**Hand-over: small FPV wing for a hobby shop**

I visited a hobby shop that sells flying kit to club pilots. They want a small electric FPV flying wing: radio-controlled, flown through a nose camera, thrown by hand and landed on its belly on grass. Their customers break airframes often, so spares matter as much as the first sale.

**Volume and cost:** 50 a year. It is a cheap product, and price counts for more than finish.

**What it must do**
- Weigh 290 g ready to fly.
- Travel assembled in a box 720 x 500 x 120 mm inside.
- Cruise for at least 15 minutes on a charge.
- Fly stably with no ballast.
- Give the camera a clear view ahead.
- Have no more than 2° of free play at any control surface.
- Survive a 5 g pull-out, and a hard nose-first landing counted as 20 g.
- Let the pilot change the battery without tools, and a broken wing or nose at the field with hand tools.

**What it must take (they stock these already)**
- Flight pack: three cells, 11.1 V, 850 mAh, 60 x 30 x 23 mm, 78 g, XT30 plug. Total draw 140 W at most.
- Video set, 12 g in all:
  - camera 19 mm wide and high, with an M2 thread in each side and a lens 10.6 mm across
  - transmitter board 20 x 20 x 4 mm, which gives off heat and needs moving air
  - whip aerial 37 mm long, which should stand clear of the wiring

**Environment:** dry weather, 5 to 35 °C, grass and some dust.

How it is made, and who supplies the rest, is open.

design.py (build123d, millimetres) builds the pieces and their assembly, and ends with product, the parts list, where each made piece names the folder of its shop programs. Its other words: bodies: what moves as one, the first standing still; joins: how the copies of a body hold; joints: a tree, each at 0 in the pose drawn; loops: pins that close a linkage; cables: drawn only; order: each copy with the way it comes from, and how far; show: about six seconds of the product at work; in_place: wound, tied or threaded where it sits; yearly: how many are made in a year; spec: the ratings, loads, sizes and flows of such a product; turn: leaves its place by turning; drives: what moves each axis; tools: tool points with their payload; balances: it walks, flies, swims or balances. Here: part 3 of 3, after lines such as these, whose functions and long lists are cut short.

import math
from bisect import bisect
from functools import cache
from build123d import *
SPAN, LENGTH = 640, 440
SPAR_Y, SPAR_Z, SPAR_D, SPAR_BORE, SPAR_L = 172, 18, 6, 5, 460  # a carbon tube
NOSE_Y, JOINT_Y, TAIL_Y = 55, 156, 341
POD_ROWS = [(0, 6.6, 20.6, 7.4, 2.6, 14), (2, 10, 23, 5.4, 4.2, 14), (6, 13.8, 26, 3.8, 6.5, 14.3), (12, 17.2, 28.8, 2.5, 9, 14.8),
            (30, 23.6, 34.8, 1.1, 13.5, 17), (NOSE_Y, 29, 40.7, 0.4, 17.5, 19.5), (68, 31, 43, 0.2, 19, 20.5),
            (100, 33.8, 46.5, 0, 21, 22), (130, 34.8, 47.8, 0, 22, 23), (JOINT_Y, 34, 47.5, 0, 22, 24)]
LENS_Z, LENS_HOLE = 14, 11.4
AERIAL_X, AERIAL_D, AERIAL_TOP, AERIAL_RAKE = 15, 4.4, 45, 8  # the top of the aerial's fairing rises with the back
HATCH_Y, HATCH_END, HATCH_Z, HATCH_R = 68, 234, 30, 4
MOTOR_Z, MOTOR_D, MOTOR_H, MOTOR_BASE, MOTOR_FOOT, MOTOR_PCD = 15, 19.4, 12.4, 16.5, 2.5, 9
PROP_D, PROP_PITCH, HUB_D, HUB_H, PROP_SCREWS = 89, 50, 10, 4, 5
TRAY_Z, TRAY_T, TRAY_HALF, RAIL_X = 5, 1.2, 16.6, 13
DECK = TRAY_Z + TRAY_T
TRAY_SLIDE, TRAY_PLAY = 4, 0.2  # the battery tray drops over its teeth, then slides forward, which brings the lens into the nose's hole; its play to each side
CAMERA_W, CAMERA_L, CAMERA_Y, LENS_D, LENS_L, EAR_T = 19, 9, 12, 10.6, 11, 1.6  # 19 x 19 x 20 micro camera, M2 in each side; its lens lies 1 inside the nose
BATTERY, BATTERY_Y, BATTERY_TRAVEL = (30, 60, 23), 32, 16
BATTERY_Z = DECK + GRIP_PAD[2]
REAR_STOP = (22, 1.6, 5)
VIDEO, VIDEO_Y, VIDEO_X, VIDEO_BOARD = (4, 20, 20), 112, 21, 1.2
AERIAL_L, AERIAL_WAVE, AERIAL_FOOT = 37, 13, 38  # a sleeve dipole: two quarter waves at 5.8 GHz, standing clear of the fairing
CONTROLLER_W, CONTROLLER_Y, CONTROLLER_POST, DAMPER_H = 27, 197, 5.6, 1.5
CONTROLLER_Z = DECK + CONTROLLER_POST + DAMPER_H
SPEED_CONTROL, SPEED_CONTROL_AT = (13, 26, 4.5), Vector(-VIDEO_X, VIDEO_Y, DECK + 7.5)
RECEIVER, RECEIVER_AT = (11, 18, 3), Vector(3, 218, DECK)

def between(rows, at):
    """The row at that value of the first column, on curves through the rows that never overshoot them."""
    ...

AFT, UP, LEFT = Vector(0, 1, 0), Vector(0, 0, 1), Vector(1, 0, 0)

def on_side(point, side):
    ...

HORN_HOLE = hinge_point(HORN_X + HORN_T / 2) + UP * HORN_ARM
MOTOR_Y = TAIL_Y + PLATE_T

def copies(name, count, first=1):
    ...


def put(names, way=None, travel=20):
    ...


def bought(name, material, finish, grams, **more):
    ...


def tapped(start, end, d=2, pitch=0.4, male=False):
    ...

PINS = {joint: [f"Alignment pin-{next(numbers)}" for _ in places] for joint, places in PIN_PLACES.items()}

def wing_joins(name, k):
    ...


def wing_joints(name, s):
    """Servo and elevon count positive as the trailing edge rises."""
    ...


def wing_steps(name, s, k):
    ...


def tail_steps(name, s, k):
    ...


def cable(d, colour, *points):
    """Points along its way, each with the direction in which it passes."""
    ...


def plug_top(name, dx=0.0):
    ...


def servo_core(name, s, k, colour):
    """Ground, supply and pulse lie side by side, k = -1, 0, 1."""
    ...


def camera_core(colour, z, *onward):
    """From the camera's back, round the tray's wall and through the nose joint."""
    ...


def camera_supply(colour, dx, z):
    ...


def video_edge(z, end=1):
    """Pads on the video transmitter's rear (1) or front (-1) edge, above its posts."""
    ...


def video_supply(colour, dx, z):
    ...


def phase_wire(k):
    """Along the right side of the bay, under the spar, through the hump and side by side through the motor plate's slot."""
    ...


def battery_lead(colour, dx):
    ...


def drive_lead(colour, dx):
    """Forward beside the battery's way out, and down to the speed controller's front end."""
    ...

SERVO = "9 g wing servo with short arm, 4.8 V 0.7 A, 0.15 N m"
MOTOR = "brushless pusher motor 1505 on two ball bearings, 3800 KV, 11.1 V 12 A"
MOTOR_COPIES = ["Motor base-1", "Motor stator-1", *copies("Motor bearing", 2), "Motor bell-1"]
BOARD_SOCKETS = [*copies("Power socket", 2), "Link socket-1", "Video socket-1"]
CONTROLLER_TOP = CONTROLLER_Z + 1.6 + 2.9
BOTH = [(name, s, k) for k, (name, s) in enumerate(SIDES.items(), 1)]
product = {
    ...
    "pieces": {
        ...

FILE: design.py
        "Servo case": bought(SERVO, "pa6, glass-filled", "#2748b8 plastic", 8.3),
        "Servo output": bought(SERVO, "pom", "white plastic", 0.3),
        "Servo arm": bought(SERVO, "pom", "white plastic", 0.4),
        "Motor base": bought(MOTOR, "aluminium 7075", "black anodised", 1.3, threads=[
            tapped(p.position, p.position + UP * MOTOR_FOOT) for p in PolarLocations(MOTOR_PCD / 2, 4)]),
        "Motor stator": bought(MOTOR, "copper on silicon steel", "copper", 5.5),
        "Motor bearing": bought(MOTOR, "bearing steel", "steel", 0.1),
        "Motor bell": bought(MOTOR, "aluminium and steel", "grey anodised", 5, threads=[
            tapped((s * PROP_SCREWS / 2, 0, MOTOR_H), (s * PROP_SCREWS / 2, 0, MOTOR_H - 2.5)) for s in (1, -1)]),
        "Propeller": bought("propeller 3.5 x 2 inch, two blades, T-mount", "PC", "#30343c plastic", 1.4),
        "Camera": bought("FPV micro camera 19 mm with brass M2 side inserts, 5 V 0.6 W", "ABS", "black plastic", 7, threads=[
            tapped((s * CAMERA_W / 2, 0, 0), (s * (CAMERA_W / 2 - 3.2), 0, 0)) for s in (1, -1)]),
        "Video transmitter": bought("video transmitter 5.8 GHz, 25 mW until armed and 200 mW in flight, with thermal cut-back, 5 V 1.5 W", "FR4", "#1c3f94 plastic", 3.5),
        "Video aerial": bought("dipole whip aerial 5.8 GHz, 37 long, with U.FL lead", "ABS", "black plastic", 1.5),
        "Battery": bought("lithium polymer flight pack 3S 11.1 V 850 mAh 75C, with balance lead", "lithium polymer in foil", "#b9bcc2 plastic", 78),
        "Battery strap": bought("hook-and-loop battery strap 12 x 150", "fabric", "black fabric", 1.5, flexible=True),
        "Power socket": bought("XT30 board socket, 15 A", "PA6", "yellow plastic", 1),
        "Power plug": bought("XT30 lead plug, 15 A", "PA6", "yellow plastic", 1),
        "Motor socket": bought("MR30 board socket, 3 poles, 15 A", "PA6", "yellow plastic", 1),
        "Motor plug": bought("MR30 lead plug, 3 poles, 15 A", "PA6", "yellow plastic", 1),
        "Link socket": bought("JST PH socket, 5 pins", "PA6", "white plastic", 0.3),
        "Link plug": bought("JST PH plug, 5 pins", "PA6", "white plastic", 0.2),
        "Video socket": bought("JST PH socket, 4 pins", "PA6", "white plastic", 0.25),
        "Video plug": bought("JST PH plug, 4 pins", "PA6", "white plastic", 0.15),
        "Servo header": bought("servo pin strip, 3 pins at 2.54", "PA6", "black plastic", 0.2),
        "Servo plug": bought("servo lead plug, 3 pins", "PA6", "black plastic", 0.3),
        "Flight controller": bought("flight controller 20 x 20 with gyro, accelerometer and barometer, 5 V 0.6 W", "FR4", "#1d1f24 plastic", 4.5),
        "Damper": bought("silicone board damper M2", "silicone", "#c8402c rubber", 0.04),
        "Speed controller": bought("brushless speed controller 20 A, 2S to 4S, with low-voltage cut-off", "FR4", "#8a1f1f plastic", 4.5),
        "Receiver": bought("radio receiver 2.4 GHz with ceramic aerial, 5 V 0.3 W", "FR4", "#1f6b3a plastic", 0.8),
    },
    "bodies": {
        "frame": ["Centre section-1"],
        "propeller": ["Motor bell-1", "Propeller-1", *copies("Propeller screw", 2)],
        **{body: names for name, _, k in BOTH for body, names in (
            (f"{name} elevon", [f"{name.capitalize()} elevon-1", f"Horn bush-{k}"]),
            (f"{name} servo arm", [f"Servo output-{k}", f"Servo arm-{k}"]),
            (f"{name} pushrod", [f"Pushrod-{k}", f"Rod connector-{k}", f"Set screw-{k}", f"Connector nut-{k}"]))},
    },
    "joins": [
        *(join for name, _, k in BOTH for join in wing_joins(name, k)),
        *([a, b, "glue"] for a, b in (
            ("Pod-1", "Centre section-1"), ("Spar-1", "Centre section-1"), ("Front hatch-1", "Rear hatch-1"),
            ("Battery tray-1", "Pod-1"), ("Battery tray-1", "Centre section-1"), ("Equipment tray-1", "Centre section-1"), ("Video aerial-1", "Pod-1"))),
        # these stick on double-sided tape, and are pulled off to be changed
        *([name, "Battery tray-1", "glue"] for name in ("Speed controller-1", "Crash pad-1", *copies("Grip pad", 2))), ["Receiver-1", "Equipment tray-1", "glue"],
        ["Video transmitter-1", "Battery tray-1", "glue"],  # a dab of silicone in each groove
        *([pin, piece, "glue"] for pin in PINS["pod"] for piece in ("Pod-1", "Centre section-1")),
        *([pin, piece, "glue"] for pin in PINS["hatch"] for piece in ("Front hatch-1", "Rear hatch-1")),
        # the knurled inserts are melted in with a hot iron
        *([insert, "Nose cone-1", "press"] for insert in copies("Nose insert", 4)),
        *([insert, "Centre section-1", "press"] for insert in copies("Wing insert", 2)),
        ["Plate insert-1", "Motor plate-1", "press"],
        *([name, "Power board-1", "solder"] for name in BOARD_SOCKETS), ["Motor socket-1", "Speed controller-1", "solder"],
        # the plugs hold by their sprung contacts, and are pulled by hand
        *([name.replace("socket", "plug"), name, "press"] for name in (*BOARD_SOCKETS, "Motor socket-1")),
        *([f"Servo plug-{k}", f"Servo header-{k}", "press"] for _, _, k in BOTH),
        # the strap closes by hook and loop
        ["Battery strap-1", "Battery-1", "tie"], ["Battery strap-1", "Battery tray-1", "tie"],
    ],
    "joints": [
        *(joint for name, s, _ in BOTH for joint in wing_joints(name, s)),
        {"name": "propeller", "type": "hinge", "on": "frame", "moves": "propeller", "at": [0, MOTOR_Y, MOTOR_Z], "axis": [0, 1, 0]},
    ],
    "loops": [{"between": [f"{name} pushrod", f"{name} elevon"], "type": "ball", "at": list(on_side(HORN_HOLE, s)), "axis": [1, 0, 0]} for name, s, _ in BOTH],
    "drives": [
        *({"joint": f"{name} servo", "by": [f"Servo case-{k}", f"Servo output-{k}"], "rated": 0.05, "peak": 0.15, "speed": 500} for name, _, k in BOTH),
        # 2.5 mN m an ampere, 0.14 ohm. At full throttle, standing, the propeller takes 8.6 A at 36,500 rpm and gives 3 N; cruise takes about 2 A.
        # So the loss is 16 W at most: about 55 K in the propeller's draught, standing, and less in flight. Full throttle needs no time limit.
        {"joint": "propeller", "by": ["Motor stator-1", "Motor bell-1"], "rated": 0.018, "peak": 0.023, "speed": 219000},
    ],
    "tools": [{"on": "Camera-1", "at": [0, CAMERA_Y - LENS_L, LENS_Z], "payload_kg": 0.012}],
    "balances": True,
    # 11.1 V rail, 13 A at most: battery -> XT30 -> power board -> 20 A fuse -> XT30 -> speed controller (20 A) -> MR30 -> three phase wires (22 AWG) -> motor (8.6 A at full throttle, good for 12).
    # 5 V rail, 3 A: 3 A fuse and step-down converter on the power board -> both servos (0.7 A each at stall), flight controller, receiver, video transmitter, camera.
    # The speed controller cuts the motor at 3.3 V a cell; the pack is taken out for a balance charger.
    # The link carries 5 V, ground, the divided battery voltage and both servo pulses between power board and flight controller.
    # The flight controller holds the gyro, accelerometer and barometer; it reads the receiver and commands the speed controller.
    # By the green wire it keeps the video transmitter at 25 mW (0.5 W of heat) while the aircraft is disarmed and no air flows.
    # Each servo closes its own loop on a potentiometer. The speed controller senses back-EMF and brakes electrically.
    # Stop: the transmitter's arming switch, or loss of signal, cuts the motor; pulling the battery's plug cuts everything.
    "cables": [
        battery_lead("black", -2.5), battery_lead("red", 2.5), drive_lead("black", -2.5), drive_lead("red", 2.5),
        *(phase_wire(k) for k in (-1, 0, 1)),
        *(servo_core(name, s, k, colour) for name, s, _ in BOTH for k, colour in ((-1, "brown"), (0, "red"), (1, "orange"))),
        cable(2, "white", (plug_top("link"), UP), ((0, 170.5, 27.5), AFT), ((0, 178, 27.5), AFT), ((0, CONTROLLER_Y - 11.3, CONTROLLER_TOP), -UP)),
        cable(1.2, "white", ((-11.3, CONTROLLER_Y, CONTROLLER_TOP), UP), ((-11.8, CONTROLLER_Y - 6, CONTROLLER_TOP + 5.5), (-0.1, -1, 0)), ((-20, JOINT_Y + 10, 23.5), (-0.2, -1, 0)),
              (SPEED_CONTROL_AT + Vector(-2.2, 7, 11.5), -AFT), (SPEED_CONTROL_AT + Vector(-2.2, 2, 6.5), -UP)),
        cable(1.4, "yellow", ((0, CONTROLLER_Y + 11.3, CONTROLLER_TOP), UP), ((0, CONTROLLER_Y + 18, CONTROLLER_TOP + 6.5), AFT), (RECEIVER_AT + Vector(-3, 4, 1), -UP)),
        video_supply("black", -3, 23), video_supply("red", -1, 24.5), camera_supply("black", 1, 21.4), camera_supply("red", 3, 20.2),
        camera_core("yellow", 19, (video_edge(21.5, -1), AFT)),
        cable(0.8, "green", ((6, CONTROLLER_Y - 5, CONTROLLER_Z + 1.6), UP), ((8, CONTROLLER_Y - 12, 23), (0.4, -1, 0)), ((19, JOINT_Y + 12, 22.5), (0.3, -1, 0)), (video_edge(21.5), -AFT)),
        cable(0.8, "black", ((AERIAL_X, NOSE_Y, AERIAL_FOOT), -UP), ((AERIAL_X + 2.2, NOSE_Y + 2.5, 33.8), (0.7, 1, -0.3)), ((23, 72, 27), (0.2, 1, -0.3)),
              ((VIDEO_X + 2.5, VIDEO_Y - 8.8, DECK + VIDEO[2] / 2 + 7.5), AFT)),
    ],
    "order": [
        put("Centre section-1"), put(copies("Wing insert", 2), -UP),
        {"group": "drive", "steps": [put("Motor plate-1"), put("Plate insert-1", -UP), put(MOTOR_COPIES, AFT), put(copies("Motor screw", 4), -AFT)]},
        put("@drive", AFT), put("Plate screw-1", -UP),
        {"group": "controls", "steps": [put("Equipment tray-1"), put(copies("Damper", 4), UP), put("Flight controller-1", UP), put(copies("Damper", 4, 5), UP),
                                        put(copies("Controller screw", 4), UP), put("Receiver-1", UP)]},
        {"group": "speed controller", "steps": [put("Speed controller-1"), put("Motor socket-1", -LEFT)]},
        put("@controls", UP, 50),
        put(copies("Magnet", 2), UP, 30),
        {"group": "nose", "steps": [put("Nose cone-1"), put(copies("Nose insert", 4), AFT)]},
        # The strap is laid round the tray on the bench, and stays captive between tray and rails.
        {"group": "tray", "steps": [put("Battery tray-1"), put("Camera-1", -AFT), put("Camera screw-1", LEFT), put("Camera screw-2", -LEFT),
                                    put("Crash pad-1", AFT), put(copies("Grip pad", 2), UP), {"put": ["Battery strap-1"], "in_place": "wound"}]},
        # The nose's screws take a long straight hex driver, from the open end of the empty pod; in service, a hex key through the hatch.
        {"group": "pod", "steps": [put("Pod-1"), put("Video aerial-1", UP), put("@nose", -AFT, 60), put(copies("Nose screw", 4), AFT, JOINT_Y - NOSE_Y + 5),
                                   {"put": ["@tray"], "path": [[0, TRAY_SLIDE, 0], [0, 0, TRAY_T + 0.3], [0, JOINT_Y, 0]]},
                                   put("Video transmitter-1", UP, 45), put("@speed controller", UP, 45), put(PINS["pod"], AFT)]},
        put("@pod", -AFT, 40),
        {"group": "board", "steps": [put("Power board-1"), put([*BOARD_SOCKETS, *copies("Servo header", 2)], UP)]},
        put("@board", UP, 50), put(copies("Board screw", 4), UP, 45),
        *(put([f"Servo case-{k}", f"Servo output-{k}", f"Servo arm-{k}"], LEFT * s, 25) for _, s, k in BOTH),
        put("Spar-1", LEFT, SPAR_L),
        *(step for name, s, k in BOTH for step in wing_steps(name, s, k)),
        *(step for name, s, k in BOTH for step in tail_steps(name, s, k)),
        # The pack goes in over its rear stop and forward under the deck, with the strap open.
        {"put": ["Battery-1"], "path": [[0, BATTERY_TRAVEL - 1, 0], [0, 0, DECK + REAR_STOP[2] - BATTERY_Z + 0.3], [0, HATCH_Y - BATTERY_Y - BATTERY_TRAVEL + 2, 0], [0, 0, 45]]},
        put([*copies("Power plug", 2), "Link plug-1", "Video plug-1", *copies("Servo plug", 2)], UP, 40),
        {"put": ["Motor plug-1"], "path": [[0, 8, 0], [0, 0, 45]]},
        {"group": "hatch", "steps": [put("Rear hatch-1"), put(copies("Magnet", 2, 3), -UP), put(PINS["hatch"], -AFT), put("Front hatch-1", -AFT)]},
        {"put": ["@hatch"], "turn": {"at": [0, HATCH_Y, between(POD_ROWS, HATCH_Y)[2]], "axis": [1, 0, 0], "angle": 8}, "path": [[0, 8, 1.5], [0, 0, 40]]},
        put("Propeller-1", AFT), put(copies("Propeller screw", 2), AFT),
    ],
    "show": [
        {"move": {"propeller": 720}, "seconds": 1},
        {"move": {"left servo": 22, "right servo": 22, "propeller": 1800}, "seconds": 1, "steady": True},
        {"move": {"left servo": -22, "right servo": -22, "propeller": 2880}, "seconds": 1, "steady": True},
        {"move": {"left servo": 22, "right servo": -22, "propeller": 3960}, "seconds": 1, "steady": True},
        {"move": {"left servo": -22, "right servo": 22, "propeller": 5040}, "seconds": 1, "steady": True},
        {"move": {"left servo": 0, "right servo": 0, "propeller": 5760}, "seconds": 1},
    ],
    "spec": {"size": [SPAN, LENGTH, None], "grams": 290, "volts": 11.1, "watts": 140},
}
